**Background**
We make welding torches and sell them through dealers to firms that run arc-welding robots. They need a long-necked MIG/MAG torch, complete with wrist bracket, collision sensor and cable, for seams deep inside frames. The cells have no cooling water. It is a middle-priced product, where lost production matters more than purchase price. We build 300 a year. Like others in the trade, we have machine tools, joining and assembly benches, and regular suppliers of mouldings, castings, sheet metal, heat treatment and coatings.

**Goals**
- 350 A at 60% duty with mixed gas, up to 25 l/min; 1.2 mm wire.
- Tool point at least 550 mm ahead of the wrist face; nozzle angled 15 to 30°.
- The last 250 mm no thicker than 32 mm.
- In a crash, start to give way at no more than 40 N sideways at the nozzle's mouth, open the robot's 24 V stop loop within 10 mm, and yield at least 40 mm.
- No false trips at 1.5 g of robot acceleration, in any attitude.
- Tool point back within 0.5 mm after a crash or a neck change.
- Hand setting of at least 1.5 mm sideways and 2.5° about the torch.

**Constraints**
- Wrist: ISO 9409-1-31.5-4-M5. Our adapter plates for other robots need eight M8 screws on an 80 mm circle.
- The cable runs outside the robot's arm. Behind the wrist face, keep 115 mm radius about the wrist axis clear.
- Feeder: 16 mm plug pin, 9/16-18 UNF gas nut; at least 1.1 m of free cable.
- At most 6 kg with cable.
- Withstand 100 N at the nozzle's mouth against the sensor's stop, and 150 N of cable pull.
- Neck, nozzle and bracket insulated from the welding current.
- Spatter, dust, heat.

**Design reasoning**

**What the crash and the cable ask**

Two demands pull against each other. The neck must let go at 40 N, yet stay put while the robot throws it about. The cable meanwhile pulls with up to 150 N. So the first choice is where the sensor sits.

A sensor between wrist and bracket would protect everything, but it would also carry the cable. The torch must lie beside the wrist: 115 mm of clear radius plus half a 50 mm conduit makes 140 mm, and I take 155. At that offset the cable's pull is 150 × 0.155 = 23 N·m. The nozzle's mouth is 598 mm ahead of the wrist face, so a sensor that resists this needs 39 N there before the torch's own weight counts. That uses up the limit.

I therefore put the sensor in line, between cable and neck. The bracket clamps its fixed body and the cable ends on that body, so only the neck is sprung. From pivot to nozzle mouth is 361 mm.

**A seat without play**

Half a millimetre at the tool point, 375 mm from the pivot, allows very little play. A shaft in a plain bush with 0.05 mm of play over 20 mm would wander 0.05 / 20 × 375 = 0.9 mm. Instead the shaft's plate has three radial vees, which a spring presses onto three 8 mm balls at 16.5 mm radius. Six contact points place the neck, and the spring takes up wear.

The spring has 13 coils of 3.8 mm wire and is squeezed from 94 to 74 mm: 20 × 27 N/mm = 540 N. In its softest direction the seat opens over the line between two balls, at 540 × 0.00825 = 4.5 N·m. The neck and its holder weigh about 1.3 N·m on the pivot. Gravity plus 1.5 g makes 3.3 N·m, so the seat stays shut. In the stiffest direction it opens at 540 × 0.0165 = 8.9 N·m, or 25 N at the mouth. Friction may raise that to about 33 N.

The shaft tilts 8° any way until its stem lands in the seat cap's conical mouth. Three pins end a twist, and a housing shoulder ends a straight retreat after 4 mm. As the shaft climbs its balls, it pushes a guide back. A small eccentric dog on the guide holds a lever microswitch closed at rest, so a crash or a broken lead opens the loop. Turning the dog sets the trip point.

The shaft is 16MnCr5, turned, milled, case-hardened and then ground on ball and vees, because these surfaces carry the whole spring force. The housing is 6061, with its sliding bores and seat thread turned in one chucking so that they share an axis.

**Keeping 350 A out of the balls**

Current through point contacts would pit them. The balls are zirconia and the socket behind the shaft is phenolic laminate, so the current has to take a 50 mm² braided jumper over the joint, at 350 / 50 = 7 A/mm². It reaches the jumper through the housing itself, which is nickel-plated because anodising would insulate it. Gas crosses the joint in a brass tube that ends near the pivot's centre. Its O-ring sits there and stays squeezed as the shaft tilts.

A slit laminate sleeve, 2.5 mm thick under the clamp, parts the live body from the bracket.

**The neck**

One copper tube could carry current, gas and wire. At 12 mm with a 7 mm bore it has 75 mm², or 4.7 A/mm². But 100 N at the mouth puts 25 N·m on it 40 mm ahead of the holder, which is 167 N/mm². Copper softened by heat won't hold that, and the tube would be live outside. So a 17 × 0.8 mm stainless tube goes round it with PTFE between. Alone it sees 160 N/mm², against a yield of about 205 when cold, but only about 157 at 100 °C. The tubes are bent 22° at 70 mm radius.

At the rear a brass spigot is soldered to the copper tube and reaches 34 mm into the stainless one. Its root, with the copper tube, sees 114 N/mm². An M5 screw clamps it in a slit holder. Before that, a cone-point screw enters a short vee in the spigot, which clocks a replacement neck.

At the front, a copper seat ring is silver-brazed to the stainless tube and takes the nozzle's thread and part of its heat. PTFE pieces at both ends keep the outer tube dead. The brass tip holder takes an M6 tip and lets gas out through four 2 mm holes into a bought ceramic diffuser.

**Bracket, cable and feeder end**

At 300 a year, bar and plate suit most pieces: turned and milled, with no tooling to pay off. The arm is cut from 6061 plate, 36 mm thick. A casting would save metal but needs a pattern, and its faces would still be milled. The arm's foot slides ±2 mm in a guide across the wrist disc; the torch turns in its octagonal clamp by ±3° for aiming.

The cable is a bought coaxial one, 50 mm² of copper round a gas hose, crimped to brass connectors. A 50 mm corrugated conduit protects it and the sensor lead. The conduit snaps over two beads on an acetal cuff, which two M4 screws hold to the rear adapter.

The pieces that do need moulds are the bellows, compression-moulded in rubber, and the feeder end's rear cuff and two housing halves, injection-moulded in PA6-GF30. The halves need thin walls, screw bosses and a pocket for the lead's strain relief round a live plug. Each would be a long milling job. Walls are 2.5 mm, bosses and pocket have 1° of draft, and both halves come from plain two-plate moulds.

**Building and servicing it**

Guide, socket and dog go into the housing first, then the seat cap with balls, pins and shaft. Sleeve, spring and rear cap follow from behind, then switch, cover, bellows, holder and jumper. The neck is built on its own; its layers slide together straight and are then bent. The cable is crimped, its plug tightened between two spanners, and the shells are closed over it.

In use, nozzle and tip unscrew from the front, a neck comes off with two screws, and the main liner draws out at the feeder end. The disc is bolted to the wrist before the arm goes on, since the foot covers the wrist screws. Taking the disc off the robot therefore loses the sideways setting.

**Against the brief**

- 350 A at 60%: to be tested. If the front end takes up 60 W, I expect the PTFE bush behind the nozzle near 210 °C. That margin is thin and needs a heat run.
- Gas at 25 l/min: to be tested. It leaves the tip holder at about 33 m/s and the nozzle at about 3 m/s.
- 1.2 mm wire: met, with 1.8 mm liners and a 1.4 mm tip bore.
- Reach: met, 612 mm against 550 mm. Nozzle angle: met, 22°, between 15 and 30°.
- Slim front: met, at most 28 mm over the last 280 mm; the limit is 32 mm over 250 mm.
- Giving way: 25 N by calculation, about 33 N with friction, and some 37 N where the push must also lift the neck; to be tested with bellows, jumper and insulating covers on.
- Stop loop: expected within 1.2°, or 7.6 mm; to be tested.
- Yield, at least 40 mm: met sideways, 361 × sin 8° = 50 mm; missed head-on. Straight along the sensor's axis there are only 4 mm, at over 540 N. The bent nozzle's mouth lies 35 mm off that axis, so a frontal hit there tilts the neck instead, but even then the mouth goes back only about 12 mm. The robot has to stop within that. Before release the buyer must accept these 4 to 12 mm, or the sensor needs ten times the stroke, and so a much longer housing and spring, and a gas tube and liner that make way for the shaft.
- No false trips: 3.3 against 4.5 N·m by calculation; to be tested, since bellows and jumper also push on the neck.
- Return within 0.5 mm: to be tested. With the neck level the seat closes fully only while friction stays below about 0.10, so socket and vees depend on MoS₂ paste; if they stick even so, the socket needs a slicker lining. After a neck change the point also depends on how alike the necks are bent, so each must be trued in a gauge, which has still to be designed.
- Setting: met, ±2 mm and ±3°, where 1.5 mm and 2.5° are asked.
- Wrist and adapter patterns: met; both are in the disc, four holes for M5 on 31.5 mm and eight for M8 on 80 mm.
- Clear radius of 115 mm behind the wrist: met, 128 mm to the conduit where it leaves the torch, with the bracket set fully inward. The installer must keep the rest of its run outside; the coiled loop in the model crosses that space.
- Feeder fittings: met, a 16 mm pin and a 9/16-18 UNF nut. Free cable: met, about 1.3 m against the 1.1 m needed.
- Mass: estimated at 4.5 kg, perhaps 5.1 kg; to be weighed, but under 6 kg either way.
- 100 N at the mouth: the neck holds it cold, by the stresses above; hot, that isn't shown. Unless the heat run finds the stainless tube well below 100 °C near the holder, it needs a thicker wall or cold-drawn stock of higher yield. At the stop the stem presses on the seat cap, and the ball on its laminate socket, with about 100 × 361 / 17.5 = 2.1 kN; to be tested.
- 150 N on the cable: two M4 screws carry it easily into the rear adapter, at 150 / (2 × 8.8) = 9 N/mm² in shear, but that holds on the rear cap's plain spigot by the grip of one M5 clamp screw alone. This grip and the conduit's snap fit are to be tested.
- Insulation: neck, nozzle and bracket are isolated; to be tested. Sensor body, rear adapter, holder and terminals are bare and live, and the cell's guard doesn't help someone who teaches the robot beside the torch. Protection from touch is missed there: before release these parts must get removable insulating covers. Still to be worked out are how they close round the jumper's lugs and the sensor lead, how the holder's cover follows the neck through 8° of tilt and comes off for a neck change, and which material stands the heat. Covers keep heat in and may push on the neck, so the heat run and the sensor's tests have to be made with them on. The model doesn't have these covers yet, nor the longer sensor stroke that is needed if the buyer refuses the short one.
- Spatter and dust: to be tested. A bellows closes the joint and a cover the switch; if spatter burns through the bellows or the jumper's rubber sleeve, they need a shield.
- Cost: not costed. Three injection moulds and the bellows' mould have to be paid off on 300 a year.

design.py (build123d, millimetres) builds the pieces and their assembly, and ends with product, the parts list, where each made piece names the folder of its shop programs. Part 1 of 3:

FILE: design.py
"""Air-cooled 350 A robot MIG/MAG torch with long neck, inline collision sensor, wrist bracket and cable.

The torch's own frame: X along the sensor toward the nozzle, from the clamp's rear face; Y toward the wrist axis.
Round pieces are built along their own X.
"""
from collections import namedtuple
from functools import cache
from math import cos, hypot, radians, sin, sqrt, tan

from build123d import *


PITCH = {2: 0.4, 3: 0.5, 4: 0.7, 5: 0.8, 6: 1, 8: 1.25, 10: 1.5}
CLEAR = {2: 2.4, 3: 3.4, 4: 4.5, 5: 5.5, 6: 6.6, 8: 9}
EDGE = 0.5  # lead-in and edge chamfer

# A turned body. outside, inside: corners (x, diameter, chamfer) from rear to front, with Arc between two that an arc joins.
Round = namedtuple("Round", "outside inside grooves threads", defaults=((), ()))
Arc = namedtuple("Arc", "radius")
Groove = namedtuple("Groove", "x width root top")
Thread = namedtuple("Thread", "d pitch start end male")

HEIGHT, NOSE_DOWN, ROLL = 108, 8, 26

# Flange disc. Under the arm's foot it has the pilot, dowel hole and four screw holes of an ISO 9409-1-31.5-4-M5 wrist.
# The eight outer holes are the maker's own pattern, for the adapter plates of other robots
FLANGE_D, FLANGE_T, FLANGE_Y = 112, 17, 155
OUTER_PCD, OUTER_HOLES, OUTER_CBORE_D, OUTER_CBORE_DEPTH = 80, 8, 14, 10.5
WRIST_PCD, WRIST_HOLES, WRIST_CBORE_D, WRIST_CBORE_DEPTH = 31.5, 4, 9.5, 8.5
PILOT_D, PILOT_L, FLANGE_BORE, WRIST_DOWEL_D = 19.98, 3, 15, 5
WAY_DEPTH, WAY_PLAY, BRACKET_SET = 1.5, 0.1, 2  # the way in which the arm's foot is set
FLANGE = Round([(-PILOT_L, PILOT_D, EDGE), (0, PILOT_D), (0, FLANGE_D, 1), (FLANGE_T, FLANGE_D, 1)], [(-PILOT_L, FLANGE_BORE), (FLANGE_T, FLANGE_BORE)])

# Clamp: an octagon split on the torch's axis
CLAMP_W, CLAMP_AF, CLAMP_FLAT, CLAMP_GAP, SADDLE_T = 37, 60, 32, 0.6, 28
CLAMP_BORE, CLAMP_SET = 38, 3
CLAMP_PLAY = 0.3  # lets saddle and cap in between the sleeve's collars
CLAMP_SCREW_DX, CLAMP_SCREW_DZ, CLAMP_SEAT, CLAMP_CBORE_D, CLAMP_TAP = 17, 48, 12, 14, 12
PAD_SCREW_DX, PAD_SCREW_DZ, PAD_TAP, PAD_DOWEL_D, PAD_DOWEL_DEPTH = 21, 22, 8.5, 5, 7

# Arm, from the rear corner of its pad
ARM_T, PAD_T, ARM_SLOPE, ARM_FILLET, ARM_HEEL = 36, 22, 20, 45, 22
FOOT_X, FOOT_T, FOOT_OVER = -111, 29, 32
FOOT_Y = FLANGE_Y - SADDLE_T
FOOT_SCREW_DY, FOOT_SCREW_DZ, M6_CBORE_D, FOOT_CBORE_DEPTH, PAD_CBORE_DEPTH = 40, 18, 11, 6.5, 9
SOLE_POCKET_Y, SOLE_POCKET_L, SOLE_POCKET_W, SOLE_POCKET_DEPTH = 78, 38, 24, 22  # lightens the arm

# Insulating sleeve and sensor housing, from the clamp's rear face
SLEEVE_REAR, SLEEVE_D, BODY_REAR, BODY_FRONT, BODY_D = -4, 54, 50, 111, 52
JOURNAL_D, SLEEVE_SLIT = 33, 1  # the sleeve is slit underneath, so that the clamp shuts it on the journal
TERMINAL_X, TERMINAL_Z = 65, 24
SWITCH_PAD_Y = 26
PAD_BLEND = 8.5  # radius between the round body and the switch pad
PIVOT, HOUSING_FRONT, TILT, TWIST, RETREAT = 110.5, 122, 8, 8, 4
LIFT = 3.2  # the most by which the shaft climbs out of its seat at full tilt or twist
BALL_D, BALL_FLAT, BALL_PLAY, STEM_D = 24, 9, 0.06, 18
SOCKET_D, SOCKET_FLOAT, SOCKET_REAR, SOCKET_FRONT, SOCKET_HOLE = 41, 0.3, -11.5, 2, 16.5
GUIDE_D, GUIDE_L, GUIDE_FLOOR, SPRING_BORE, SLIDE_PLAY, GUIDE_TRAVEL = 32, 23, 4, 24.5, 0.06, 5
GUIDE_X, SOCKET_BORE_X = PIVOT + SOCKET_REAR - GUIDE_L, PIVOT + SOCKET_REAR - RETREAT
CAP_THREAD, CAP_THREAD_L, SEAT_THREAD = 26, 24, 45
DOG_X, DOG_D, DOG_L, DOG_SEAT = 80, 7, 16.8, 15.5
DOG_SLOT_L, DOG_SLOT_W = 15.2, 7.6  # the slot keeps the guide from turning, and so the dog on one spot of the switch's lever
DOG_THROW, DOG_BORE = 0.8, 3.1  # the dog is an eccentric: turned on its screw, it sets the trip point
SLEEVE = Round([(SLEEVE_REAR, SLEEVE_D, 1), (BODY_REAR, SLEEVE_D, EDGE)], [(SLEEVE_REAR, JOURNAL_D, EDGE), (BODY_REAR, JOURNAL_D, 1)], [Groove(0, CLAMP_W + CLAMP_PLAY, CLAMP_BORE, SLEEVE_D)])
HOUSING = Round(
    [(SLEEVE_REAR, JOURNAL_D - SLIDE_PLAY, EDGE), (BODY_REAR, JOURNAL_D - SLIDE_PLAY), (BODY_REAR, BODY_D), (BODY_FRONT, BODY_D), (BODY_FRONT, SEAT_THREAD), (HOUSING_FRONT, SEAT_THREAD, 0.7)],
    [(SLEEVE_REAR, CAP_THREAD, EDGE), (23, CAP_THREAD), (23, SPRING_BORE), (GUIDE_X - GUIDE_TRAVEL, SPRING_BORE), (GUIDE_X - GUIDE_TRAVEL, GUIDE_D), (SOCKET_BORE_X, GUIDE_D, EDGE), (SOCKET_BORE_X, SOCKET_D), (HOUSING_FRONT, SOCKET_D, 0.3)],
    [Groove(BODY_FRONT, 2, SEAT_THREAD - 1.3, SEAT_THREAD)],
    [Thread(CAP_THREAD, 1.5, SLEEVE_REAR, 23, False), Thread(SEAT_THREAD, 1, HOUSING_FRONT, BODY_FRONT + 2, True)])

# Inside of the sensor. The whole spring force goes through guide, socket and shaft to three balls in the seat cap, which lie in three radial vees
# of the shaft's plate. These six points alone place the neck, without play; the socket floats in its bore. The socket's cup and back and the vees are packed with MoS2 paste.
# Ceramic balls and a laminate socket insulate the shaft from the housing, so that all welding current takes the jumper.
# Seat cap from the housing's front; shaft and socket from the pivot
SEAT_D, SEAT_SKIRT, SEAT_LIP = 48, 10.5, 6
SEAT_R, SEAT_TURNS, SEAT_BALL_D, SEAT_BALL_X, SEAT_POCKET_D = 16.5, (0, 120, 240), 8, 0.5, 7.94
PLATE_D, PLATE_REAR, PLATE_FRONT = 38, 5, 10.8
VEE_X, VEE_OVERRUN = HOUSING_FRONT + SEAT_BALL_X - SEAT_BALL_D / sqrt(2) - PIVOT, 0.6  # the root of a 90 degree vee
PIN_D, PIN_L = 4, 14  # three pins stand clear in notches of the plate, and end a twist before the balls can leave their vees
NOTCH_W = PIN_D + 2 * SEAT_R * sin(radians(TWIST))
MOUTH = [(x, STEM_D / cos(radians(TILT)) + 2 * (HOUSING_FRONT + x - PIVOT + LIFT) * tan(radians(TILT))) for x in (0, SEAT_LIP)]  # the cone on which the stem lands at full tilt
SEAT = Round([(-SEAT_SKIRT, SEAT_D, 0.3), (SEAT_LIP, SEAT_D, 1)], [(-SEAT_SKIRT, SEAT_THREAD, 0.3), (0, SEAT_THREAD), (*MOUTH[0], 0.3), (*MOUTH[1], 0.3)],
             [Groove(-2, 2, SEAT_THREAD + 0.4, SEAT_THREAD)], [Thread(SEAT_THREAD, 1, -SEAT_SKIRT, -2, False)])
SEAT_KEY_D, SEAT_KEY_PCD = 3, 38  # holes for a pin spanner
CUP_D = BALL_D + BALL_PLAY
SOCKET = Round([(SOCKET_REAR, SOCKET_D - SOCKET_FLOAT, EDGE), (SOCKET_FRONT, SOCKET_D - SOCKET_FLOAT, EDGE)],
               [(SOCKET_REAR, SOCKET_HOLE, EDGE), (-sqrt(CUP_D**2 - SOCKET_HOLE**2) / 2, SOCKET_HOLE), Arc(CUP_D / 2), (0, CUP_D), (SOCKET_FRONT, CUP_D, 0.3)],
               [Groove(-4.3, 1.3, BALL_D + 0.5, SOCKET_HOLE)])  # the groove holds the paste
GUIDE = Round([(0, GUIDE_D - SLIDE_PLAY, EDGE), (GUIDE_L, GUIDE_D - SLIDE_PLAY, EDGE)], [(0, SPRING_BORE, EDGE), (GUIDE_L - GUIDE_FLOOR, SPRING_BORE, EDGE), (GUIDE_L - GUIDE_FLOOR, 14), (GUIDE_L, 14, EDGE)])
DOG = Round([(0, DOG_D, 0.3), (DOG_L, DOG_D, 0.3)], [])
SPRING_D, SPRING_WIRE, SPRING_COILS, SPRING_FREE, SHIM_T = 22, 3.8, 13, 94, 1
SPRING_X = SLEEVE_REAR + CAP_THREAD_L + SHIM_T
SPRING_L = GUIDE_X + GUIDE_L - GUIDE_FLOOR - SPRING_X

# The gas way and its two kinds of joint: an M18 x 1.5 port with an O-ring, and a 16 mm spigot in a slit clamp
GAS_BORE = 7
PORT_D, PORT_L, PORT_SEAL_L, PORT_SEAL_D, PORT_NECK_D = 18, 12, 3, 18.2, 15.8
SPIGOT_BORE, SPIGOT_D, SPIGOT_L = 16, 15.96, 19
NOSE_BORE, NOSE_D, NOSE_GROOVE_D, NOSE_GROOVE_W, SPIGOT_SEAL = 14, 13.9, 11.6, 2, 22.5  # the seal sits on a thinner nose, and so clears the slits
COUPLING_L, CROSS_SLIT_X, CROSS_SLIT_W, SLIT_W, PINCH_X, PINCH_Z, PINCH_SEAT, PINCH_CBORE_D = 41, 24, 1, 2, 33, 12, 5.5, 9.5
HOLDER_CLAMP, ADAPTER_CLAMP = (1, 0, 10.5), (-1, 60, 16)  # the screw's side, the cross slit's turn, the thread's depth
TUBE_D, TUBE_SOCKET_D, TUBE_SOCKET_L, TUBE_SEAL_BORE, TUBE_HEAD_D, TUBE_NECK_D, TUBE_GROOVE_W = 12, 12.05, 26, 13, 11.7, 9.8, 2.65
TUBE_NECK_X, TUBE_HEAD_X, TUBE_SEAL_X, TUBE_NOSE = -15.5, -5.2, -2.5, 0.2  # from the pivot, which comes back to the seal at full tilt; the tube never touches the shaft
COUPLING_BORE = [(0, PORT_SEAL_D, EDGE), (PORT_SEAL_L, PORT_SEAL_D), (PORT_SEAL_L, PORT_D), (PORT_L + 3, PORT_D), (PORT_L + 3, NOSE_BORE, EDGE),
                 (COUPLING_L - SPIGOT_L - EDGE, NOSE_BORE, 0.7), (COUPLING_L - SPIGOT_L - EDGE, SPIGOT_BORE), (COUPLING_L, SPIGOT_BORE, 0.8)]
PORT_RELIEF, PORT_THREAD = Groove(PORT_L, 3, PORT_D + 0.4, PORT_D), Thread(PORT_D, 1.5, PORT_SEAL_L, PORT_L, False)

# Rear cap (from its shoulder) with the gas tube, rear adapter and cuff
ADAPTER_D, CAP_FLANGE_T, CAP_AF, CAP_CLOCK, CAP_SPIGOT_L = 34, 5, 30, 30, 25
ADAPTER_X = SLEEVE_REAR - CAP_FLANGE_T - COUPLING_L
REAR_CAP = Round(
    [(-CAP_FLANGE_T - CAP_SPIGOT_L, NOSE_D, EDGE), (-CAP_FLANGE_T - SPIGOT_L, NOSE_D), (-CAP_FLANGE_T - SPIGOT_L, SPIGOT_D, EDGE), (-CAP_FLANGE_T, SPIGOT_D),
     (-CAP_FLANGE_T, ADAPTER_D, 0.3), (0, ADAPTER_D, 0.3), (0, CAP_THREAD), (CAP_THREAD_L, CAP_THREAD, 1)],
    [(-CAP_FLANGE_T - CAP_SPIGOT_L, GAS_BORE, 1), (CAP_THREAD_L - TUBE_SOCKET_L, GAS_BORE), (CAP_THREAD_L - TUBE_SOCKET_L, TUBE_SOCKET_D), (CAP_THREAD_L, TUBE_SOCKET_D, EDGE)],
    [Groove(-CAP_FLANGE_T - SPIGOT_SEAL - NOSE_GROOVE_W / 2, NOSE_GROOVE_W, NOSE_GROOVE_D, NOSE_D), Groove(0, 3, 23.8, CAP_THREAD)],
    [Thread(CAP_THREAD, 1.5, CAP_THREAD_L, 3, True)])
GAS_TUBE_REAR = SLEEVE_REAR + CAP_THREAD_L - TUBE_SOCKET_L - PIVOT
GAS_TUBE = Round(
    [(GAS_TUBE_REAR, TUBE_D, EDGE), (TUBE_NECK_X, TUBE_D), (TUBE_NECK_X, TUBE_HEAD_D), (TUBE_NOSE, TUBE_HEAD_D, EDGE)], [(GAS_TUBE_REAR, GAS_BORE, EDGE), (TUBE_NOSE, GAS_BORE, EDGE)],
    [Groove(TUBE_SEAL_X - TUBE_GROOVE_W / 2, TUBE_GROOVE_W, TUBE_NECK_D, TUBE_D), Groove(TUBE_NECK_X, TUBE_HEAD_X - TUBE_NECK_X, TUBE_NECK_D, TUBE_D)])
ADAPTER = Round([(0, ADAPTER_D, 1), (COUPLING_L, ADAPTER_D, 0.3)], COUPLING_BORE, [PORT_RELIEF], [PORT_THREAD])
CUFF_X, CUFF_D, CUFF_HEAD_L, CUFF_L, CUFF_SPIGOT_D, CUFF_BORE, CONDUIT_LAP = -28, 50, 33, 92, 42, 34.2, 20
CUFF_SCREW_X, CUFF_SCREW_SEAT, CUFF_CBORE_D, CUFF_TAP = -5, 20.5, 7.5, 5.6
LEAD_WAY_R, LEAD_WAY_W, LEAD_WAY_L = 18.5, 6.5, 31
LEAD_FLAT, LEAD_FLAT_L = 12.3, 17  # along this flat of the adapter the lead leaves the cuff's groove
CONDUIT_D, CONDUIT_ROOT_D, CONDUIT_PITCH = 50, 44, 6.7
CONDUIT_BORES = {CONDUIT_ROOT_D: 40.8, CONDUIT_D: 47.6}  # under the roots and the crests
BEAD_D = 44.5  # two beads catch in the conduit's last corrugations
BEADS = [(-rib * CONDUIT_PITCH + x, d) for rib in (1.5, 0.5) for x, d in ((-2.1, CUFF_SPIGOT_D), (-0.8, BEAD_D), (0.8, BEAD_D), (2.1, CUFF_SPIGOT_D))]
CUFF = Round([(-CUFF_L, CUFF_SPIGOT_D, 1), *[(x + CONDUIT_LAP - CUFF_L, d) for x, d in BEADS], (-CUFF_HEAD_L - 2, CUFF_SPIGOT_D), (-CUFF_HEAD_L, CUFF_D), (0, CUFF_D, EDGE)],
             [(-CUFF_L, CUFF_BORE, 1), (0, CUFF_BORE, EDGE)])

# Switch cover (from the middle of its rim), and the switch under it
COVER_X, COVER_L, COVER_W, COVER_H, COVER_SCREW_DX = 81, 60, 30, 10, 49
COVER_WALL, COVER_LOW_WALL, COVER_ROOF, COVER_BOSS_W, COVER_CORNER = 1.5, 3, 1.2, 9.4, 2.2
# The housing is live: an acetal sheet, a cup bush on each cover screw and plastic switch screws keep cover, connector and switch off it
SHEET_T, BUSH_D, BUSH_CUP_H, BUSH_FLOOR, BUSH_SHANK_D, BUSH_PLAY = 1, 7.2, 4.5, 1, 4.6, 0.1
COVER_Y = SWITCH_PAD_Y + SHEET_T
COVER_TAP, SWITCH_TAP = 6.5, 5.4
RECEPTACLE_X, RECEPTACLE_Y, RECEPTACLE_L, PLUG_L = 20.5, 4.5, 10, 7
SWITCH_X, SWITCH_Z, SWITCH_HOLE_DZ, SWITCH_T = DOG_X + DOG_D / 2 + 8.5, -1.5, 9.5, 6.4  # the dog bears on the lever right over the switch's plunger
LEVER_X, LEVER_Z, LEVER_SWING = -8.2, 8, 14

# Bellows, from the rear of the seat cap
BELLOWS_X, BELLOWS_WALL, BELLOWS_BLEND = HOUSING_FRONT - SEAT_SKIRT, 1.5, 1.5
HOLDER_X, HOLDER_NECK_D, HOLDER_NECK_L, HOLDER_AF, HOLDER_D, HOLDER_TERMINAL_X = 139, 27, 19, 36, 41, 26
BELLOWS_MID = [(0, SEAT_D + BELLOWS_WALL), (17, SEAT_D + BELLOWS_WALL), (22.5, 33), (28.5, 45), (34.5, HOLDER_NECK_D + BELLOWS_WALL), (46.5, HOLDER_NECK_D + BELLOWS_WALL)]
BAND_W, BAND_T, BAND_BITE, BIG_BAND_X, SMALL_BAND_X, SMALL_BAND_CLOCK = 9, 0.7, 0.25, 116.5, 152.5, 15
HOLDER = Round([(0, HOLDER_NECK_D, 1), (HOLDER_NECK_L, HOLDER_NECK_D), (HOLDER_NECK_L, HOLDER_D, EDGE), (COUPLING_L, HOLDER_D, 1)], COUPLING_BORE, [PORT_RELIEF], [PORT_THREAD])
# The shim is peeled so that the holder, screwed tight, has its terminal on top. The shaft goes into its seat in any of three ways,
# so a third of the pitch, 0.1 to 0.6, is all the range it needs
CLOCK_SHIM = 0.3
STEM_L = HOLDER_X - PIVOT - CLOCK_SHIM
SHOULDER_D, SHOULDER_X, SHAFT_BORE, SEAL_BORE_END = 22, 23, 9.5, 6
SHAFT_HEX = 8  # a key through the holder's bore takes the tightening torque here
SHAFT = Round(
    [(-BALL_FLAT, sqrt(BALL_D**2 - 4 * BALL_FLAT**2)), Arc(BALL_D / 2), (0, BALL_D), Arc(BALL_D / 2), (PLATE_REAR, sqrt(BALL_D**2 - 4 * PLATE_REAR**2)), (PLATE_REAR, PLATE_D, EDGE),
     (PLATE_FRONT, PLATE_D, 0.3), (PLATE_FRONT, SHOULDER_D), (STEM_L, SHOULDER_D, 0.3), (STEM_L, PORT_D), (STEM_L + PORT_L, PORT_D, 1)],
    [(-BALL_FLAT, TUBE_SEAL_BORE + 1.4), (2.5 - BALL_FLAT, TUBE_SEAL_BORE), (SEAL_BORE_END, TUBE_SEAL_BORE), (SEAL_BORE_END, SHAFT_BORE), (STEM_L, SHAFT_BORE), (STEM_L, SHAFT_HEX), (STEM_L + PORT_L, SHAFT_HEX, 0.7)],
    [Groove(STEM_L, PORT_SEAL_L, PORT_NECK_D, PORT_D), Groove(PLATE_FRONT, SHOULDER_X - PLATE_FRONT, STEM_D, SHOULDER_D), Groove(SOCKET_FRONT, PLATE_REAR - SOCKET_FRONT, BALL_D - 3, BALL_D)],
    [Thread(PORT_D, 1.5, STEM_L + PORT_L, STEM_L + PORT_SEAL_L, True)])

# Current jumper
LUG_T, LUG_BARREL_D, LUG_BARREL_AT, LUG_BARREL_L, REAR_LUG_BEND, BRAID_D = 4, 13, 11, 10, 11, 9.5
JUMPER_D, JUMPER_ROOT_D, JUMPER_PITCH, JUMPER_BEND = 21, 18.5, 5.2, 11.5

# Neck, from the holder's face
NECK_X, NECK_D, NECK_WALL, NECK_STRAIGHT, NECK_R, NECK_BEND, NECK_LEAD = HOLDER_X + COUPLING_L, 17, 0.8, 192, 70, 22, 14
LINING_D, LINING_BORE = 15, 12.3  # the insulating sleeves slide into the straight tubes with 0.4 and 0.3 of play
COLLAR_D, COLLAR_L, COLLAR_WEB = 21, 17, 6
COLLAR_GAP = 0.6  # the neck stops on the shaft's end with any clocking shim, and the collar bears nothing
NECK_SPIGOT_REAR, NECK_SHOULDER = PORT_L - CLOCK_SHIM - COUPLING_L, 3
ROOT_D, ROOT_END, ROOT_BORE, INNER_TUBE_X = 14, 40, 12.1, -11  # the spigot reaches into the outer tube and takes over its bending
INDEX_X, INDEX_ROOT, INDEX_RUN = -13, 6.5, 1.4  # a cone-point screw in a short vee clocks the neck; backed off two turns, it lets the neck be set anywhere
LINER_COLLAR_D, LINER_COLLAR_T, LINER_COLLAR_AF = 11, 2, 5.5  # shut in between spigot and shaft; the gas passes its flats
LINER_SEAT_X, LINER_SEAT_D = NECK_SPIGOT_REAR + LINER_COLLAR_T + 0.2, LINER_COLLAR_D + 0.2
NECK_SPIGOT = Round(
    [(NECK_SPIGOT_REAR, NOSE_D, EDGE), (-SPIGOT_L, NOSE_D), (-SPIGOT_L, SPIGOT_D, EDGE), (NECK_SHOULDER, SPIGOT_D, 0.2), (NECK_SHOULDER, ROOT_D), (ROOT_END, ROOT_D, 0.3)],
    [(NECK_SPIGOT_REAR, LINER_SEAT_D), (LINER_SEAT_X, LINER_SEAT_D), (LINER_SEAT_X, GAS_BORE, 1), (INNER_TUBE_X, GAS_BORE), (INNER_TUBE_X, ROOT_BORE), (ROOT_END, ROOT_BORE, 0.3)],
    [Groove(-SPIGOT_SEAL - NOSE_GROOVE_W / 2, NOSE_GROOVE_W, NOSE_GROOVE_D, NOSE_D)])
COLLAR = Round([(COLLAR_GAP, COLLAR_D, 0.3), (COLLAR_L, COLLAR_D, 1)],
               [(COLLAR_GAP, SPIGOT_BORE + 0.4, 0.3), (COLLAR_WEB, SPIGOT_BORE + 0.4), (COLLAR_WEB, NECK_D - 0.08), (COLLAR_L, NECK_D - 0.08, 0.3)])

# Front end, along the nozzle's axis from the rear of the seat ring
RING_D, RING_REAR_D, RING_STEP, RING_L = 28, 26, 10, 22
NOZZLE_D, NOZZLE_KNURL, NOZZLE_TAPER, NOZZLE_END, NOZZLE_END_D = 25, 32, 40, 65, 17
KNURL_TEETH, KNURL_DEPTH = 64, 0.3
RING_WELL_D, RING_WELL_L = 22, 2
BRAZE_GAP, RING_BORE, RING_FLOOR = 0.15, 15.4, 13  # the ring is silver-brazed on the outer tube, which so takes the nozzle's torque and heat
OUTER_TUBE_END, INSULATOR_END, INSULATOR_D, INNER_TUBE_END, TUBE_THREAD_L, NOZZLE_THREAD = 11.5, 15, 19.4, 29.5, 14.5, 24
WAVE_T, TIP_HOLDER_D, ORIFICE_X, ORIFICE_L, GAS_HOLE_X, GAS_HOLE_D, TIP_X, TIP_HOLDER_AF = 1.5, 16, 32, 7, 34.5, 2, 44, 10
TIP_D, TIP_THREAD_L, TIP_BODY_L, TIP_BORE, TIP_AF, TIP_FLAT_L = 8, 7, 21, 1.4, 7, 7  # M6 x 28 contact tip
TIP_MOUTH, TIP_SOCKET_L, LEAD_IN = 3.6, 8.5, 60  # cones of this angle lead the liner into the tip's thread, and the wire into the tip
LEAD_IN_TAPER = 2 * tan(radians(LEAD_IN / 2))
WIRE_D, LINER_D, LINER_BORE, STICK_OUT = 1.2, 4.5, 1.8, 15
RING = Round([(0, RING_REAR_D, 1), (RING_STEP, RING_REAR_D), (RING_STEP + 1, RING_D), (RING_L, RING_D, EDGE)],
             [(0, RING_WELL_D, 0.3), (RING_WELL_L, RING_WELL_D), (RING_WELL_L, NECK_D + BRAZE_GAP, 0.3), (OUTER_TUBE_END, NECK_D + BRAZE_GAP), (OUTER_TUBE_END, RING_BORE),
              (RING_FLOOR, RING_BORE, 0.3), (RING_FLOOR, NOZZLE_THREAD), (RING_L, NOZZLE_THREAD, 0.3)],
             [Groove(RING_FLOOR, 2, NOZZLE_THREAD + 0.4, NOZZLE_THREAD)], [Thread(NOZZLE_THREAD, 1, RING_L, RING_FLOOR + 2, False)])
INSULATOR = Round([(OUTER_TUBE_END, RING_BORE + 0.08, 0.3), (RING_FLOOR, RING_BORE + 0.08), (RING_FLOOR, INSULATOR_D), (INSULATOR_END, INSULATOR_D)],
                  [(OUTER_TUBE_END, TUBE_D + 0.1, 0.3), (INSULATOR_END, TUBE_D + 0.1)])  # centres the inner tube and shuts the gas chamber; the nozzle doesn't touch it
NOZZLE = Round([(RING_FLOOR, NOZZLE_THREAD, 0.7), (RING_L + 0.2, NOZZLE_THREAD), (RING_L + 0.2, NOZZLE_D), (NOZZLE_TAPER, NOZZLE_D), (NOZZLE_END, NOZZLE_END_D, EDGE)],
               [(RING_FLOOR, 20, 0.3), (ORIFICE_X + 2, 20), (ORIFICE_X + 2, 18.5), (TIP_X + 3, 18.5), (NOZZLE_END, 14)],
               [Groove(RING_L - 1.4, 1.6, 22.6, NOZZLE_THREAD)], [Thread(NOZZLE_THREAD, 1, RING_FLOOR, RING_L - 1.4, True)])
TIP_HOLDER_X = INSULATOR_END + WAVE_T  # the holder tightens on the inner tube's end; the wave washer takes up the outer tube's length
ORIFICE_PLAY = 0.8  # the ceramic orifice lies loose between tip holder and nozzle, so that the nozzle always tightens on the seat ring
TIP_HOLDER = Round([(TIP_HOLDER_X, TIP_HOLDER_D, 0.3), (ORIFICE_X - ORIFICE_PLAY, TIP_HOLDER_D, 0.3), (ORIFICE_X - ORIFICE_PLAY, TUBE_D), (TIP_X, TUBE_D, EDGE)],
                   [(TIP_HOLDER_X, TUBE_D, 0.3), (INNER_TUBE_END, TUBE_D), (INNER_TUBE_END, GAS_BORE), (TIP_X - TIP_SOCKET_L - (GAS_BORE - 6) / LEAD_IN_TAPER, GAS_BORE), (TIP_X - TIP_SOCKET_L, 6), (TIP_X, 6, 0.3)],
                   [Groove(INNER_TUBE_END - 2, 2, TUBE_D + 0.4, TUBE_D)], [Thread(TUBE_D, 1, TIP_HOLDER_X, INNER_TUBE_END - 2, False), Thread(6, 1, TIP_X, TIP_X - TIP_SOCKET_L, False)])
TIP = Round([(-TIP_THREAD_L, 6, 0.6), (0, 6), (0, TIP_D), (TIP_BODY_L - 7, TIP_D), (TIP_BODY_L, 5, EDGE)],
            [(-TIP_THREAD_L, TIP_MOUTH), ((TIP_MOUTH - TIP_BORE) / LEAD_IN_TAPER - TIP_THREAD_L, TIP_BORE), (TIP_BODY_L, TIP_BORE)],
            [Groove(-1.6, 1.6, 4.6, 6)], [Thread(6, 1, -TIP_THREAD_L, -1.6, True)])

CONDUIT_WAY = [(-180, 20, 120), (-211, 66, 103), (-212, 113, 84), (-159, 209, 58), (-75, 275, 46), (46, 320, 30), (216, 269, 25), (279, 157, 25), (235, 29, 25), (138, -24, 25), (35, -31, 25)]
FEEDER_AT, FEEDER_HEADING = (-81, -2, CONDUIT_D / 2), 166
CABLE_D, CABLE_BORE, CONNECTOR_D, CONNECTOR_AF, CONNECTOR_T, CONE_D, CONE_L, BARB_L = 20, 10, 24, 21, 7, 14, 14, 14
# Soft copper tubes: diameter, wall, length, and the bore once crimped. The ferrule packs the 50 mm2 of bared strands on the connector's seat to 87%;
# the ring shuts jacket and gas hose on the barb
Crimp = namedtuple("Crimp", "d wall length bore")
FERRULE, CRIMP_RING, CABLE_BARB_D = Crimp(21, 1.5, 12, 16.4), Crimp(23, 1.2, 10, 19.2), 11
CONNECTOR_END = -CONNECTOR_T - CONE_L - BARB_L
CONNECTOR = Round(
    [(CONNECTOR_END, CABLE_BARB_D, 0.8), (-CONNECTOR_T - CONE_L, CABLE_BARB_D), (-CONNECTOR_T - CONE_L, CONE_D, 1), (-CONNECTOR_T, CONE_D), (-CONNECTOR_T, CONNECTOR_D, EDGE), (0, CONNECTOR_D, EDGE), (0, PORT_D), (PORT_L, PORT_D, 1)],
    [(CONNECTOR_END, GAS_BORE, EDGE), (PORT_L, GAS_BORE, 1)],
    [Groove(0, PORT_SEAL_L, PORT_NECK_D, PORT_D), Groove(CONNECTOR_END + 6, 3, CABLE_BORE, CABLE_BARB_D), Groove(-CONNECTOR_T - CONE_L / 2 - 1, 2, CONE_D - 0.6, CONE_D)],
    [Thread(PORT_D, 1.5, PORT_L, PORT_SEAL_L, True)])

# Feeder end, from the conduit's end toward the feeder
REAR_CUFF_L, TAB_L, SHELL_CLOCK = 40, 8, 48
TAB_WIDTHS, TAB_BLEND, TAB_TIP = [(-EDGE, 20), (2, 10), (TAB_L, 7)], 5, 3  # from the cuff's end
SHELL_D, SHELL_END_D, SHELL_TAPER, SHELL_WAIST, SHELL_END = 49, 40, 51, 70, 86
WALL, DRAFT, MOULD_PLAY, SHELL_LAP, SHELL_SPIGOT_D, SHELL_PORT_D = 2.5, 1, 0.3, 12, 44.5, 11
SHELL_SCREWS, SHELL_SEAT, INSERT_L = [(55, 18, 90), (79.5, 13.5, 45)], 6, 6  # x, y, and the way in which each boss joins the wall
LAP_SCREW_X, LAP_SCREW_TOP, LAP_INSERT_Z, LAP_CSK_D = REAR_CUFF_L - SHELL_LAP / 2, 24.8, 22, 6.8
POWER_PLUG_X, PLUG_BODY_D, PLUG_BODY_L, PLUG_PIN_D, POWER_PLUG_L, PLUG_PORT_X, PLUG_FLAT = 45, 24, 28, 16, 61.5, 21, 11
LINER_HEAD_D, LINER_HEAD_X, LINER_HEAD_L, LINER_SCREW_X, PLUG_SCREW_SEAT, PLUG_TAP = 7.8, 35.5, 11, 44, 16, 5.2
PLUG_THREAD_X, LINER_SEAL_X = LINER_HEAD_X + LINER_HEAD_L + 1.6, LINER_HEAD_X - 2.6
# The liner's O-ring passes the thread and the set screw's hole with room to spare; only behind them a cone squeezes it into its bore
LINER_WAY_X, LINER_WAY_D, SEAL_LEAD_IN = 41.5, 9, 15
LINER_GRIP_D, LINER_GRIP_L = 8.8, 4.5  # the step of the liner's head on which the set screw bears
SEAL_LEAD_IN_L = (LINER_WAY_D - LINER_HEAD_D) / 2 / tan(radians(SEAL_LEAD_IN))
POWER_PLUG = Round(
    [(0, PLUG_BODY_D, EDGE), (PLUG_BODY_L, PLUG_BODY_D, EDGE), (PLUG_BODY_L, PLUG_PIN_D), (POWER_PLUG_L, PLUG_PIN_D, 1)],
    [*COUPLING_BORE[:4], (PORT_L + 3, GAS_BORE), (PLUG_BODY_L, GAS_BORE), (PLUG_BODY_L, 5), (LINER_SEAL_X, 5), (LINER_SEAL_X, LINER_HEAD_D), (LINER_WAY_X - SEAL_LEAD_IN_L, LINER_HEAD_D),
     (LINER_WAY_X, LINER_WAY_D), (PLUG_THREAD_X, LINER_WAY_D), (PLUG_THREAD_X, 10), (POWER_PLUG_L, 10, 0.3)],
    [PORT_RELIEF], [PORT_THREAD, Thread(10, 1, POWER_PLUG_L, PLUG_THREAD_X, False)])
CUFF_FLOOR_D, CUFF_FILLET = CUFF_D - 2 * WALL - 0.7, 1.5  # the corner inside the rear cuff's shoulder
REAR_CUFF = Round([(0.1 - CONDUIT_LAP, CUFF_SPIGOT_D, 1), *BEADS, (0, CUFF_SPIGOT_D), (0.3, CUFF_D, 1), (REAR_CUFF_L - 0.2, CUFF_D)],
                  [(-CONDUIT_LAP, CUFF_SPIGOT_D - 2 * WALL - 0.2), (WALL, CUFF_SPIGOT_D - 2 * WALL + 0.3, 1),
                   (WALL, CUFF_FLOOR_D - 2 * CUFF_FILLET), Arc(CUFF_FILLET), (WALL + CUFF_FILLET, CUFF_FLOOR_D), (REAR_CUFF_L, CUFF_D - 2 * WALL)])
TAB = Round([(REAR_CUFF_L - 1, CUFF_D), (REAR_CUFF_L + TAB_L + 1, CUFF_D)], [REAR_CUFF.inside[-1], (REAR_CUFF_L + TAB_L + 1, CUFF_D - 2 * WALL + 0.3)])
RIB_X = SHELL_SCREWS[0][0]
SHELL = Round(
    [(REAR_CUFF_L - SHELL_LAP, SHELL_SPIGOT_D - 2 * WALL), (REAR_CUFF_L - SHELL_LAP + 0.3, SHELL_SPIGOT_D, 1), (REAR_CUFF_L, SHELL_SPIGOT_D), (REAR_CUFF_L + 0.3, SHELL_D, EDGE), (SHELL_TAPER, SHELL_D),
     (SHELL_WAIST, SHELL_END_D), (SHELL_END - 3, SHELL_END_D), Arc(3), (SHELL_END - 0.05, SHELL_END_D - 5), (SHELL_END + 0.5, PLUG_PIN_D + MOULD_PLAY)],
    [(REAR_CUFF_L + 1.5, SHELL_SPIGOT_D - 2 * WALL), (REAR_CUFF_L + 3.5, SHELL_D - 2 * WALL), (SHELL_TAPER, SHELL_D - 2 * WALL), (RIB_X - 1, SHELL_D - 6.5), (RIB_X - 0.6, PLUG_BODY_D), (RIB_X + 0.6, PLUG_BODY_D),
     (RIB_X + 1, SHELL_D - 7.5), (SHELL_WAIST, SHELL_END_D - 2 * WALL), (SHELL_END - 3, SHELL_END_D - 2 * WALL), (SHELL_END - 2, PLUG_PIN_D + MOULD_PLAY)])
GUIDE_ADAPTER_T, GUIDE_ADAPTER_L, GUIDE_ADAPTER_AF, OUTLET_D = 4, 11.6, 12, 5
GUIDE_ADAPTER = Round([(-GUIDE_ADAPTER_L, 10, 0.7), (0, 10), (0, 14, 0.3), (GUIDE_ADAPTER_T, 14, EDGE)], [(-GUIDE_ADAPTER_L, OUTLET_D, 0.3), (GUIDE_ADAPTER_T, OUTLET_D, 0.3)],
                      [Groove(-1.6, 1.6, 8.6, 10)], [Thread(10, 1, -GUIDE_ADAPTER_L, -1.6, True)])
OUTLET_REAR = LINER_HEAD_X + LINER_HEAD_L + 0.2 - POWER_PLUG_L
OUTLET = Round([(OUTLET_REAR, OUTLET_D + 0.03, EDGE), (5, OUTLET_D + 0.03), (8, 3.2)], [(OUTLET_REAR, 2, 0.3), (8, 2, 0.3)])
BARB_D, BARB_SEAL_T = 4.6, 1

# Sensor lead and gas hose
LEAD_D, HOSE_D, TIE_X, TIE_W, TIE_T, TIE_LEAD = 4, 7, 46, 4.8, 1.2, (-14, -29)
LEAD_IN_SHELL, LEAD_IN_CONDUIT = 16.5, 14.5  # from the cable's axis
LEAD_STOP_X, LEAD_STOP_D, LEAD_STOP_L, POCKET_WALL = 33, 5.6, 3, 1.6  # a ring crimped on the lead lies in a pocket of the feeder housing, and takes its pull
LEAD_BEND_X, LEAD_BEND_R, LEAD_BEND = 37, 3 * LEAD_D, 60  # the lead leaves sideways between the shells, like the gas hose
*LEAD_ARC, LEAD_EXIT = (Pos(LEAD_BEND_X, -LEAD_IN_SHELL - LEAD_BEND_R, 0) * Rot(0, 0, -LEAD_BEND * k / 3) * Pos(0, LEAD_BEND_R, 0) for k in range(4))
LEAD_WAY = [(-252, 84), (-292, 150), (-303, 217), (-299, 283), (-281, 364), (-263, 428), (-243, 476)]
HOSE_WAY = [(-190, 88), (-211, 113), (-215, 141), (-209, 173), (-190, 205), (-147, 243), (-105, 267), (-69, 278)]
LEAD_END_HEADING, HOSE_END_HEADING, LEAD_PLUG_D, GAS_NUT_AF = 70, 16, 15, 17

TORCH = Pos(0, 0, HEIGHT) * Rot(0, NOSE_DOWN, 0) * Rot(-ROLL, 0, 0)
FEEDER = Pos(*FEEDER_AT) * Rot(0, 0, FEEDER_HEADING) * Rot(-SHELL_CLOCK, 0, 0)
BEND = Pos(NECK_STRAIGHT, NECK_R, 0) * Rot(0, 0, NECK_BEND) * Pos(NECK_LEAD, -NECK_R, 0)  # the front end, from the holder's face


def outline(corners, inside=False):
    """One side of a turned body as points (x, diameter, radius of the arc that ends there), with its chamfers."""
    points = [c for c in corners if not isinstance(c, Arc)]
    arcs = {b: a.radius for a, b in zip(corners, corners[1:]) if isinstance(a, Arc)}
    face = 2 if inside else -2
    near = [(points[0][0], points[0][1] + face), *points, (points[-1][0], points[-1][1] + face)]
    line = []
    for before, point, after in zip(near, points, near[2:]):
        x, d, *leg = point
        if not leg:
            line.append((x, d, arcs.get(point, 0)))
        for other in (before, after) if leg else ():
            share = leg[0] / hypot(other[0] - x, (other[1] - d) / 2)
            line.append((x + (other[0] - x) * share, d + (other[1] - d) * share, 0))
    return line


def half_section(body):
    """The sketch that is revolved about X: outside, bore and grooves."""
    outer = outline(body.outside)
    inner = outline(body.inside, True) if body.inside else [(outer[0][0], 0, 0), (outer[-1][0], 0, 0)]
    with BuildSketch() as sketch:
        with BuildLine():
            for side in (outer, inner):
                for (x0, d0, _), (x1, d1, radius) in zip(side, side[1:]):
                    RadiusArc((x0, d0 / 2), (x1, d1 / 2), radius) if radius else Line((x0, d0 / 2), (x1, d1 / 2))
            for end in (0, -1):
                Line((outer[end][0], outer[end][1] / 2), (inner[end][0], inner[end][1] / 2))
        make_face()
        for groove in body.grooves:
            with Locations((groove.x + groove.width / 2, (groove.root + groove.top) / 4)):
                Rectangle(groove.width, abs(groove.top - groove.root) / 2, mode=Mode.SUBTRACT)
    return sketch.sketch


def facing(at, way):
    """A place whose Z points the given way: the mouth of a hole, or the seat of a screw."""
    return Location(Plane(at, z_dir=way))


def tapped_hole(size, depth):
    """A blind thread, with its core hole two pitches deeper."""
    Hole(size / 2, depth)
    Hole((size - PITCH[size]) / 2, depth + 2 * PITCH[size])


def flats(across, start, length, turns=(0, 180)):
    """Flats along X; at turn 0 one faces +Z."""
    with Locations(*[Rot(turn, 0, 0) * Pos(start, 0, across / 2) for turn in turns]):
        Box(length, 2 * across, across, align=(Align.MIN, Align.CENTER, Align.MIN), mode=Mode.SUBTRACT)


def vee(place, length, depth):
    """A 90 degree groove with round ends: its root runs along the place's X, and it opens toward its Z."""
    with BuildPart() as groove:
        with BuildSketch(Plane.YZ):
            Polygon((0, 0), (depth, depth), (-depth, depth), align=None)
        extrude(amount=length)
        for x, turn in ((0, 1), (length, -1)):
            with BuildSketch(Plane.YZ.offset(x)):
                Polygon((0, 0), (depth, depth), (0, depth), align=None)
            revolve(axis=Axis((x, 0, 0), Z * turn), revolution_arc=180)
    return place * groove.part


def slit_clamp(screw_side, cross_turn, thread_depth):
    """A slit under the spigot's bore, a cross slit through half of the body, and the M5 screw's hole from +Y (1) or -Y (-1)."""
    below = (Align.MIN, Align.CENTER, Align.MAX)
    with Locations((CROSS_SLIT_X, 0, 0)):
        Box(CROSS_SLIT_W, 2 * HOLDER_D, HOLDER_D, rotation=(cross_turn, 0, 0), align=below, mode=Mode.SUBTRACT)
    with Locations((CROSS_SLIT_X + SLIT_W / 2, 0, 0)):
        Box(COUPLING_L, SLIT_W, HOLDER_D, align=below, mode=Mode.SUBTRACT)
        Cylinder(SLIT_W / 2, HOLDER_D, align=(Align.CENTER, Align.CENTER, Align.MAX), mode=Mode.SUBTRACT)
    with Locations(facing((PINCH_X, 0, -PINCH_Z), (0, screw_side, 0))):
        tapped_hole(5, thread_depth)
        Cylinder(CLEAR[5] / 2, HOLDER_D, align=UP, mode=Mode.SUBTRACT)
        with Locations((0, 0, PINCH_SEAT)):
            Cylinder(PINCH_CBORE_D / 2, HOLDER_D, align=UP, mode=Mode.SUBTRACT)


def across(path, distance):
    """The plane square to a path, with its X level."""
    share = min(distance / path.length, 1)
    way = path % share
    return Plane(path @ share, x_dir=Vector(0, 0, 1).cross(way), z_dir=way)


def tube_section(path, outer, bore=0):
    with BuildSketch(across(path, 0)) as sketch:
        Circle(outer / 2)
        if bore:
            Circle(bore / 2, mode=Mode.SUBTRACT)
    return sketch.sketch


def ribbed_hose(path, outside, inside):
    """A hose, lofted through rows of (distance along the path, diameter)."""
    rings, bores = ([Wire.make_circle(d / 2, across(path, distance)) for distance, d in rows] for rows in (outside, inside))
    skins = [face for wires in (rings, bores) for face in Solid.make_loft(wires, ruled=True).faces() if face.geom_type != GeomType.PLANE]
    return Solid(Shell([*skins, Face(rings[0], [bores[0]]), Face(rings[-1], [bores[-1]])]))


def ribs(start, end, pitch, crest, root):
    count = round((end - start) / pitch)
    return [(start + (k + share) * (end - start) / count, d) for k in range(count) for share, d in ((0.1, root), (0.32, crest), (0.68, crest), (0.9, root))]


def grid(centre, first, second):
    """Four points about a centre, given the two pitches as vectors."""
    return [Vector(centre) + Vector(first) * i + Vector(second) * j for i, j in ((-0.5, -0.5), (0.5, -0.5), (0.5, 0.5), (-0.5, 0.5))]


UP, DOWN = (Align.CENTER, Align.CENTER, Align.MIN), (Align.CENTER, Align.CENTER, Align.MAX)
X, Y, Z = Vector(1, 0, 0), Vector(0, 1, 0), Vector(0, 0, 1)
OUTER_SCREWS, WRIST_SCREWS = ([(Rot((k + 0.5) * 360 / holes, 0, 0) * Pos(FLANGE_T, pcd / 2, 0)).position for k in range(holes)] for pcd, holes in ((OUTER_PCD, OUTER_HOLES), (WRIST_PCD, WRIST_HOLES)))
SEAT_BALLS, SEAT_PINS = ([Rot(first + turn, 0, 0) * Pos(0, 0, SEAT_R) for turn in SEAT_TURNS] for first in (0, 60))
FOOT_SCREWS = grid((0, 0, 0), Y * FOOT_SCREW_DY, Z * FOOT_SCREW_DZ)
CLAMP_SCREWS = grid(X * CLAMP_W / 2, X * CLAMP_SCREW_DX, Z * CLAMP_SCREW_DZ)
PAD_SCREWS = grid(X * CLAMP_W / 2, X * PAD_SCREW_DX, Z * PAD_SCREW_DZ)
PAD_DOWELS = [Vector(CLAMP_W / 2, 0, side * PAD_SCREW_DZ / 2) for side in (-1, 1)]
COVER_SCREWS = [X * side * COVER_SCREW_DX / 2 for side in (-1, 1)]
SWITCH_SCREWS = [Vector(SWITCH_X, 0, SWITCH_Z + side * SWITCH_HOLE_DZ / 2) for side in (-1, 1)]
SHELL_BOSSES = [Vector(x, side * y, 0) for x, y, _ in SHELL_SCREWS for side in (-1, 1)]


# ---- Bracket

def make_flange_disc():
    with BuildPart() as part:
        revolve(half_section(FLANGE), Axis.X)
        with Locations((FLANGE_T, 0, 0)):
            Box(2 * WAY_DEPTH, 2 * FLANGE_D, ARM_T + WAY_PLAY, mode=Mode.SUBTRACT)
        with Locations(*[facing(at, X) for at in OUTER_SCREWS]):
            CounterBoreHole(CLEAR[8] / 2, OUTER_CBORE_D / 2, OUTER_CBORE_DEPTH)
        with Locations(*[facing(at, X) for at in WRIST_SCREWS]):
            CounterBoreHole(CLEAR[5] / 2, WRIST_CBORE_D / 2, WRIST_CBORE_DEPTH)
        with Locations(facing((FLANGE_T, WRIST_PCD / 2, 0), X)):
            Hole(WRIST_DOWEL_D / 2)
        with Locations(*[facing(at, X) for at in FOOT_SCREWS]):
            Hole(6 / 2)
    return part.part


def arm_outline():
    rise, toe, heel = tan(radians(ARM_SLOPE)), FOOT_X + FOOT_T, FOOT_X + ARM_HEEL
    end = FOOT_Y + FOOT_OVER + ARM_T / 2
    with BuildSketch() as sketch:
        Polygon((0, 0), (CLAMP_W, 0), (CLAMP_W, PAD_T), (0, PAD_T), (toe, PAD_T - toe * rise), (toe, end), (FOOT_X, end), (FOOT_X, ARM_HEEL - heel * rise), (heel, -heel * rise), align=None)
        fillet(sketch.vertices().sort_by_distance((toe, PAD_T - toe * rise, 0))[0], ARM_FILLET)
    return sketch.sketch


def sole_pocket():
    with BuildSketch(Plane.YZ.offset(FOOT_X)) as sketch:
        with Locations((SOLE_POCKET_Y, 0)):
            SlotOverall(SOLE_POCKET_L, SOLE_POCKET_W)
    return sketch.sketch

def make_arm():
    foot = Plane.YZ.offset(FOOT_X + FOOT_T).shift_origin((FOOT_X + FOOT_T, FOOT_Y, 0))
    with BuildPart() as part:
        extrude(arm_outline(), ARM_T / 2, both=True)
        with BuildSketch(foot):
            with Locations((FOOT_OVER, 0)):
                Rectangle(ARM_T, 2 * ARM_T, align=(Align.MIN, Align.CENTER))
                Circle(ARM_T / 2, mode=Mode.SUBTRACT)
        extrude(amount=-FOOT_T, mode=Mode.SUBTRACT)
        for length, width, depth in ((6, CLEAR[6], FOOT_T), (M6_CBORE_D, M6_CBORE_D, FOOT_CBORE_DEPTH)):
            with BuildSketch(foot):
                with GridLocations(FOOT_SCREW_DY, FOOT_SCREW_DZ, 2, 2):
                    SlotOverall(length + 2 * BRACKET_SET, width)
            extrude(amount=-depth, mode=Mode.SUBTRACT)
        extrude(sole_pocket(), SOLE_POCKET_DEPTH, mode=Mode.SUBTRACT)
        with Locations(*[facing(at + Y * PAD_T, Y) for at in PAD_SCREWS]):
            CounterBoreHole(CLEAR[6] / 2, M6_CBORE_D / 2, PAD_CBORE_DEPTH)
        with Locations(*[facing(at, Y) for at in PAD_DOWELS]):
            Hole((PAD_DOWEL_D - 0.02) / 2)
    return part.part


def clamp_half_outline(depth):
    """Half of the clamp's octagon in the YZ plane, on the side that depth's sign gives."""
    side, high = depth / abs(depth), CLAMP_AF / 2
    back = high + CLAMP_FLAT / 2 - abs(depth)
    upper = [(side * CLAMP_GAP / 2, high), (side * CLAMP_FLAT / 2, high), (depth, back)]
    with BuildSketch(Plane.YZ) as sketch:
        with BuildLine():
            Polyline(*upper, *[(y, -z) for y, z in reversed(upper)], close=True)
        make_face()
        Circle(CLAMP_BORE / 2, mode=Mode.SUBTRACT)
    return sketch.sketch


def make_saddle():
    with BuildPart() as part:
        extrude(clamp_half_outline(SADDLE_T), CLAMP_W, dir=X)
        with Locations(*[facing(at + Y * CLAMP_GAP / 2, -Y) for at in CLAMP_SCREWS]):
            tapped_hole(6, CLAMP_TAP)
        with Locations(*[facing(at + Y * SADDLE_T, Y) for at in PAD_SCREWS]):
            tapped_hole(6, PAD_TAP)
        with Locations(*[facing(at + Y * SADDLE_T, Y) for at in PAD_DOWELS]):
            Hole((PAD_DOWEL_D + 0.02) / 2, PAD_DOWEL_DEPTH)
    return part.part


def make_clamp_cap():
    with BuildPart() as part:
        extrude(clamp_half_outline(-CLAMP_AF / 2), CLAMP_W, dir=X)
        with Locations(*[facing(at - Y * CLAMP_AF / 2, -Y) for at in CLAMP_SCREWS]):
            CounterBoreHole(CLEAR[6] / 2, CLAMP_CBORE_D / 2, CLAMP_AF / 2 - CLAMP_SEAT)
    return part.part


def make_insulating_sleeve():
    with BuildPart() as part:
        revolve(half_section(SLEEVE), Axis.X)
        with Locations((SLEEVE_REAR, 0, 0)):
            Box(BODY_REAR - SLEEVE_REAR, SLEEVE_SLIT, SLEEVE_D, align=(Align.MIN, Align.CENTER, Align.MAX), mode=Mode.SUBTRACT)
    return part.part


# ---- Collision sensor

def body_outline():
    """The housing's section: round, with a flat for the terminal and a pad for the switch."""
    with BuildSketch(Plane.YZ.offset(BODY_REAR)) as sketch:
        Circle(BODY_D / 2)
        Rectangle(SWITCH_PAD_Y, COVER_W, align=(Align.MAX, Align.CENTER))
        fillet([v for v in sketch.vertices() if -SWITCH_PAD_Y + 1 < v.X < 0], PAD_BLEND)
        with Locations((0, TERMINAL_Z)):
            Rectangle(BODY_D, BODY_D, align=(Align.CENTER, Align.MIN), mode=Mode.SUBTRACT)
    return sketch.sketch


def make_sensor_housing():
    pad = Plane.XZ.offset(SWITCH_PAD_Y)
    with BuildPart() as part:
        revolve(half_section(HOUSING._replace(inside=[])), Axis.X)
        flats(2 * TERMINAL_Z, BODY_REAR, BODY_FRONT - BODY_REAR, turns=(0,))
        extrude(body_outline(), BODY_FRONT - BODY_REAR)
        revolve(half_section(Round([(x, d) for x, d, _ in outline(HOUSING.inside, True)], [])), Axis.X, mode=Mode.SUBTRACT)
        with Locations((TERMINAL_X, 0, TERMINAL_Z)):
            Hole(10 / 2, TERMINAL_Z)
        with BuildSketch(pad):
            with Locations((DOG_X - GUIDE_TRAVEL / 2, DOG_THROW)):
                SlotOverall(DOG_SLOT_L, DOG_SLOT_W)
        extrude(amount=-SWITCH_PAD_Y, mode=Mode.SUBTRACT)
        with Locations(*[facing(at + (COVER_X, -SWITCH_PAD_Y, 0), -Y) for at in COVER_SCREWS]):
            tapped_hole(3, COVER_TAP)
        with Locations(*[facing(at - Y * SWITCH_PAD_Y, -Y) for at in SWITCH_SCREWS]):
            tapped_hole(2, SWITCH_TAP)
    return part.part


def make_seat_cap():
    with BuildPart() as part:
        revolve(half_section(SEAT), Axis.X)
        with Locations(*[facing((SEAT_LIP, side * SEAT_KEY_PCD / 2, 0), X) for side in (-1, 1)]):
            Hole(SEAT_KEY_D / 2, SEAT_LIP)
        with Locations(*[facing(pin.position + X * SEAT_LIP, X) for pin in SEAT_PINS]):
            Hole((PIN_D - 0.02) / 2, SEAT_LIP)
        with Locations(*[facing(ball.position + X * SEAT_BALL_X, X) for ball in SEAT_BALLS]):
            Cylinder(SEAT_POCKET_D / 2, SEAT_BALL_X, align=DOWN, mode=Mode.SUBTRACT)
            Sphere(SEAT_POCKET_D / 2, arc_size1=0, align=UP, mode=Mode.SUBTRACT)
    return part.part


def make_sensor_shaft():
    with BuildPart() as part:
        revolve(half_section(SHAFT), Axis.X)
        for ball in SEAT_BALLS:
            add(vee(ball * Plane((VEE_X, 0, -VEE_OVERRUN), x_dir=Z, z_dir=X).location, SEAT_BALL_D, PLATE_FRONT - VEE_X + 0.2), mode=Mode.SUBTRACT)
        with BuildSketch(*[Plane(pin * Plane.YZ.offset(PLATE_REAR).location) for pin in SEAT_PINS]):
            SlotCenterPoint((0, NOTCH_W / 2), (0, 0), NOTCH_W)
        extrude(amount=PLATE_FRONT - PLATE_REAR, mode=Mode.SUBTRACT)
        with BuildSketch(Plane.YZ.offset(STEM_L)):
            RegularPolygon(SHAFT_HEX / 2, 6, major_radius=False)
        extrude(amount=PORT_L, mode=Mode.SUBTRACT)
    return part.part


def make_ball_socket():
    with BuildPart() as part:
        revolve(half_section(SOCKET), Axis.X)
    return part.part


def make_spring_guide():
    with BuildPart() as part:
        revolve(half_section(GUIDE), Axis.X)
        flats(2 * DOG_SEAT, 0, 2 * (DOG_X - GUIDE_X), turns=(90,))
        with Locations(facing((DOG_X - GUIDE_X, -DOG_SEAT, 0), -Y)):
            Hole(3 / 2, DOG_SEAT)
    return part.part


def make_dog():
    with BuildPart() as part:
        revolve(half_section(DOG), Axis.X)
        with Locations(facing((DOG_L, 0, -DOG_THROW), X)):
            Hole(DOG_BORE / 2)
    return part.part


def make_spring():
    return make_washer(SPRING_D - 2 * SPRING_WIRE, SPRING_D, SPRING_L)


def make_rear_cap():
    with BuildPart() as part:
        revolve(half_section(REAR_CAP), Axis.X)
        flats(CAP_AF, -CAP_FLANGE_T, CAP_FLANGE_T)
    return part.part


def make_gas_tube():
    with BuildPart() as part:
        revolve(half_section(GAS_TUBE), Axis.X)
    return part.part


def cover_pocket():
    with BuildSketch(Plane.XZ) as sketch:
        with Locations((0, (COVER_LOW_WALL - COVER_WALL) / 2)):
            Rectangle(COVER_L - 2 * COVER_WALL, COVER_W - COVER_WALL - COVER_LOW_WALL)
        with GridLocations(COVER_L, 0, 2, 1):
            SlotCenterToCenter(COVER_L - COVER_SCREW_DX, COVER_BOSS_W, mode=Mode.SUBTRACT)
        fillet([v for v in sketch.vertices() if abs(v.X) > COVER_SCREW_DX / 2 + 1], COVER_CORNER)
    return sketch.sketch


def make_switch_cover():
    with BuildPart() as part:
        with BuildSketch(Plane.XZ):
            Rectangle(COVER_L, COVER_W)
        extrude(amount=COVER_H)
        extrude(cover_pocket(), COVER_H - COVER_ROOF, mode=Mode.SUBTRACT)
        with Locations(*[facing(at - Y * COVER_H, -Y) for at in COVER_SCREWS]):
            CounterBoreHole((BUSH_SHANK_D + BUSH_PLAY) / 2, (BUSH_D + BUSH_PLAY) / 2, BUSH_CUP_H)
        with Locations(facing((RECEPTACLE_X, -RECEPTACLE_Y, -COVER_W / 2), -Z)):
            Hole(5 / 2, COVER_LOW_WALL)  # M5 x 0.5 sensor connector, IEC 61076-2-105
    return part.part


def switch_sheet_outline():
    with BuildSketch() as sketch:
        Rectangle(COVER_L, COVER_W)
        with Locations(*COVER_SCREWS):
            Circle(CLEAR[3] / 2, mode=Mode.SUBTRACT)
        with Locations(*[(at.X - COVER_X, at.Z) for at in SWITCH_SCREWS]):
            Circle(CLEAR[2] / 2, mode=Mode.SUBTRACT)
        with Locations((DOG_X - GUIDE_TRAVEL / 2 - COVER_X, DOG_THROW)):
            SlotOverall(DOG_SLOT_L + 1, DOG_SLOT_W + 1, mode=Mode.SUBTRACT)
    return sketch.sketch


def make_switch_sheet():
    with BuildPart() as part:
        extrude(switch_sheet_outline(), SHEET_T)
    return part.part


def bellows_side(side):
    """The outer (1) or inner (-1) line of the bellows' wall."""
    with BuildLine() as middle:
        FilletPolyline(*[(x, d / 2) for x, d in BELLOWS_MID], radius=BELLOWS_BLEND)
    return middle.wire().offset_2d(BELLOWS_WALL / 2, side=Side.LEFT if side > 0 else Side.RIGHT, closed=False)


def bellows_section(side):
    """All that lies between that line and the axis."""
    line = bellows_side(side)
    rear, front = sorted((line @ 0, line @ 1), key=lambda point: point.X)
    with BuildSketch() as sketch:
        with BuildLine():
            add(line)
            Polyline(rear, (rear.X, 0), (front.X, 0), front)
        make_face()
    return sketch.sketch


def make_bellows():
    with BuildPart() as part:
        revolve(bellows_section(1), Axis.X)
        revolve(bellows_section(-1), Axis.X, mode=Mode.SUBTRACT)
    return part.part


def make_neck_holder():
    with BuildPart() as part:
        revolve(half_section(HOLDER), Axis.X)
        flats(HOLDER_AF, 0, COUPLING_L, turns=(0, 90, 180, 270))
        slit_clamp(*HOLDER_CLAMP)
        with Locations((HOLDER_TERMINAL_X, 0, HOLDER_AF / 2)):
            Hole(8 / 2, HOLDER_AF / 2)
        with Locations(facing((COUPLING_L + INDEX_X, HOLDER_AF / 2, 0), Y)):
            Hole(4 / 2, HOLDER_AF / 2)
    return part.part


# ---- Neck

def neck_path(start, end):
    """The neck's centre line, from start ahead of the holder's face to end along the nozzle's axis."""
    with BuildLine() as path:
        straight = Line((start, 0), (NECK_STRAIGHT, 0))
        bend = JernArc(straight @ 1, X, NECK_R, NECK_BEND)
        PolarLine(bend @ 1, NECK_LEAD + end, NECK_BEND)
    return path.wire()


def neck_tube(outer, bore, start, end):
    path = neck_path(start, end)
    with BuildPart() as part:
        sweep(tube_section(path, outer, bore), path)
    return part.part


def make_outer_tube():
    return neck_tube(NECK_D, NECK_D - 2 * NECK_WALL, COLLAR_WEB, OUTER_TUBE_END)
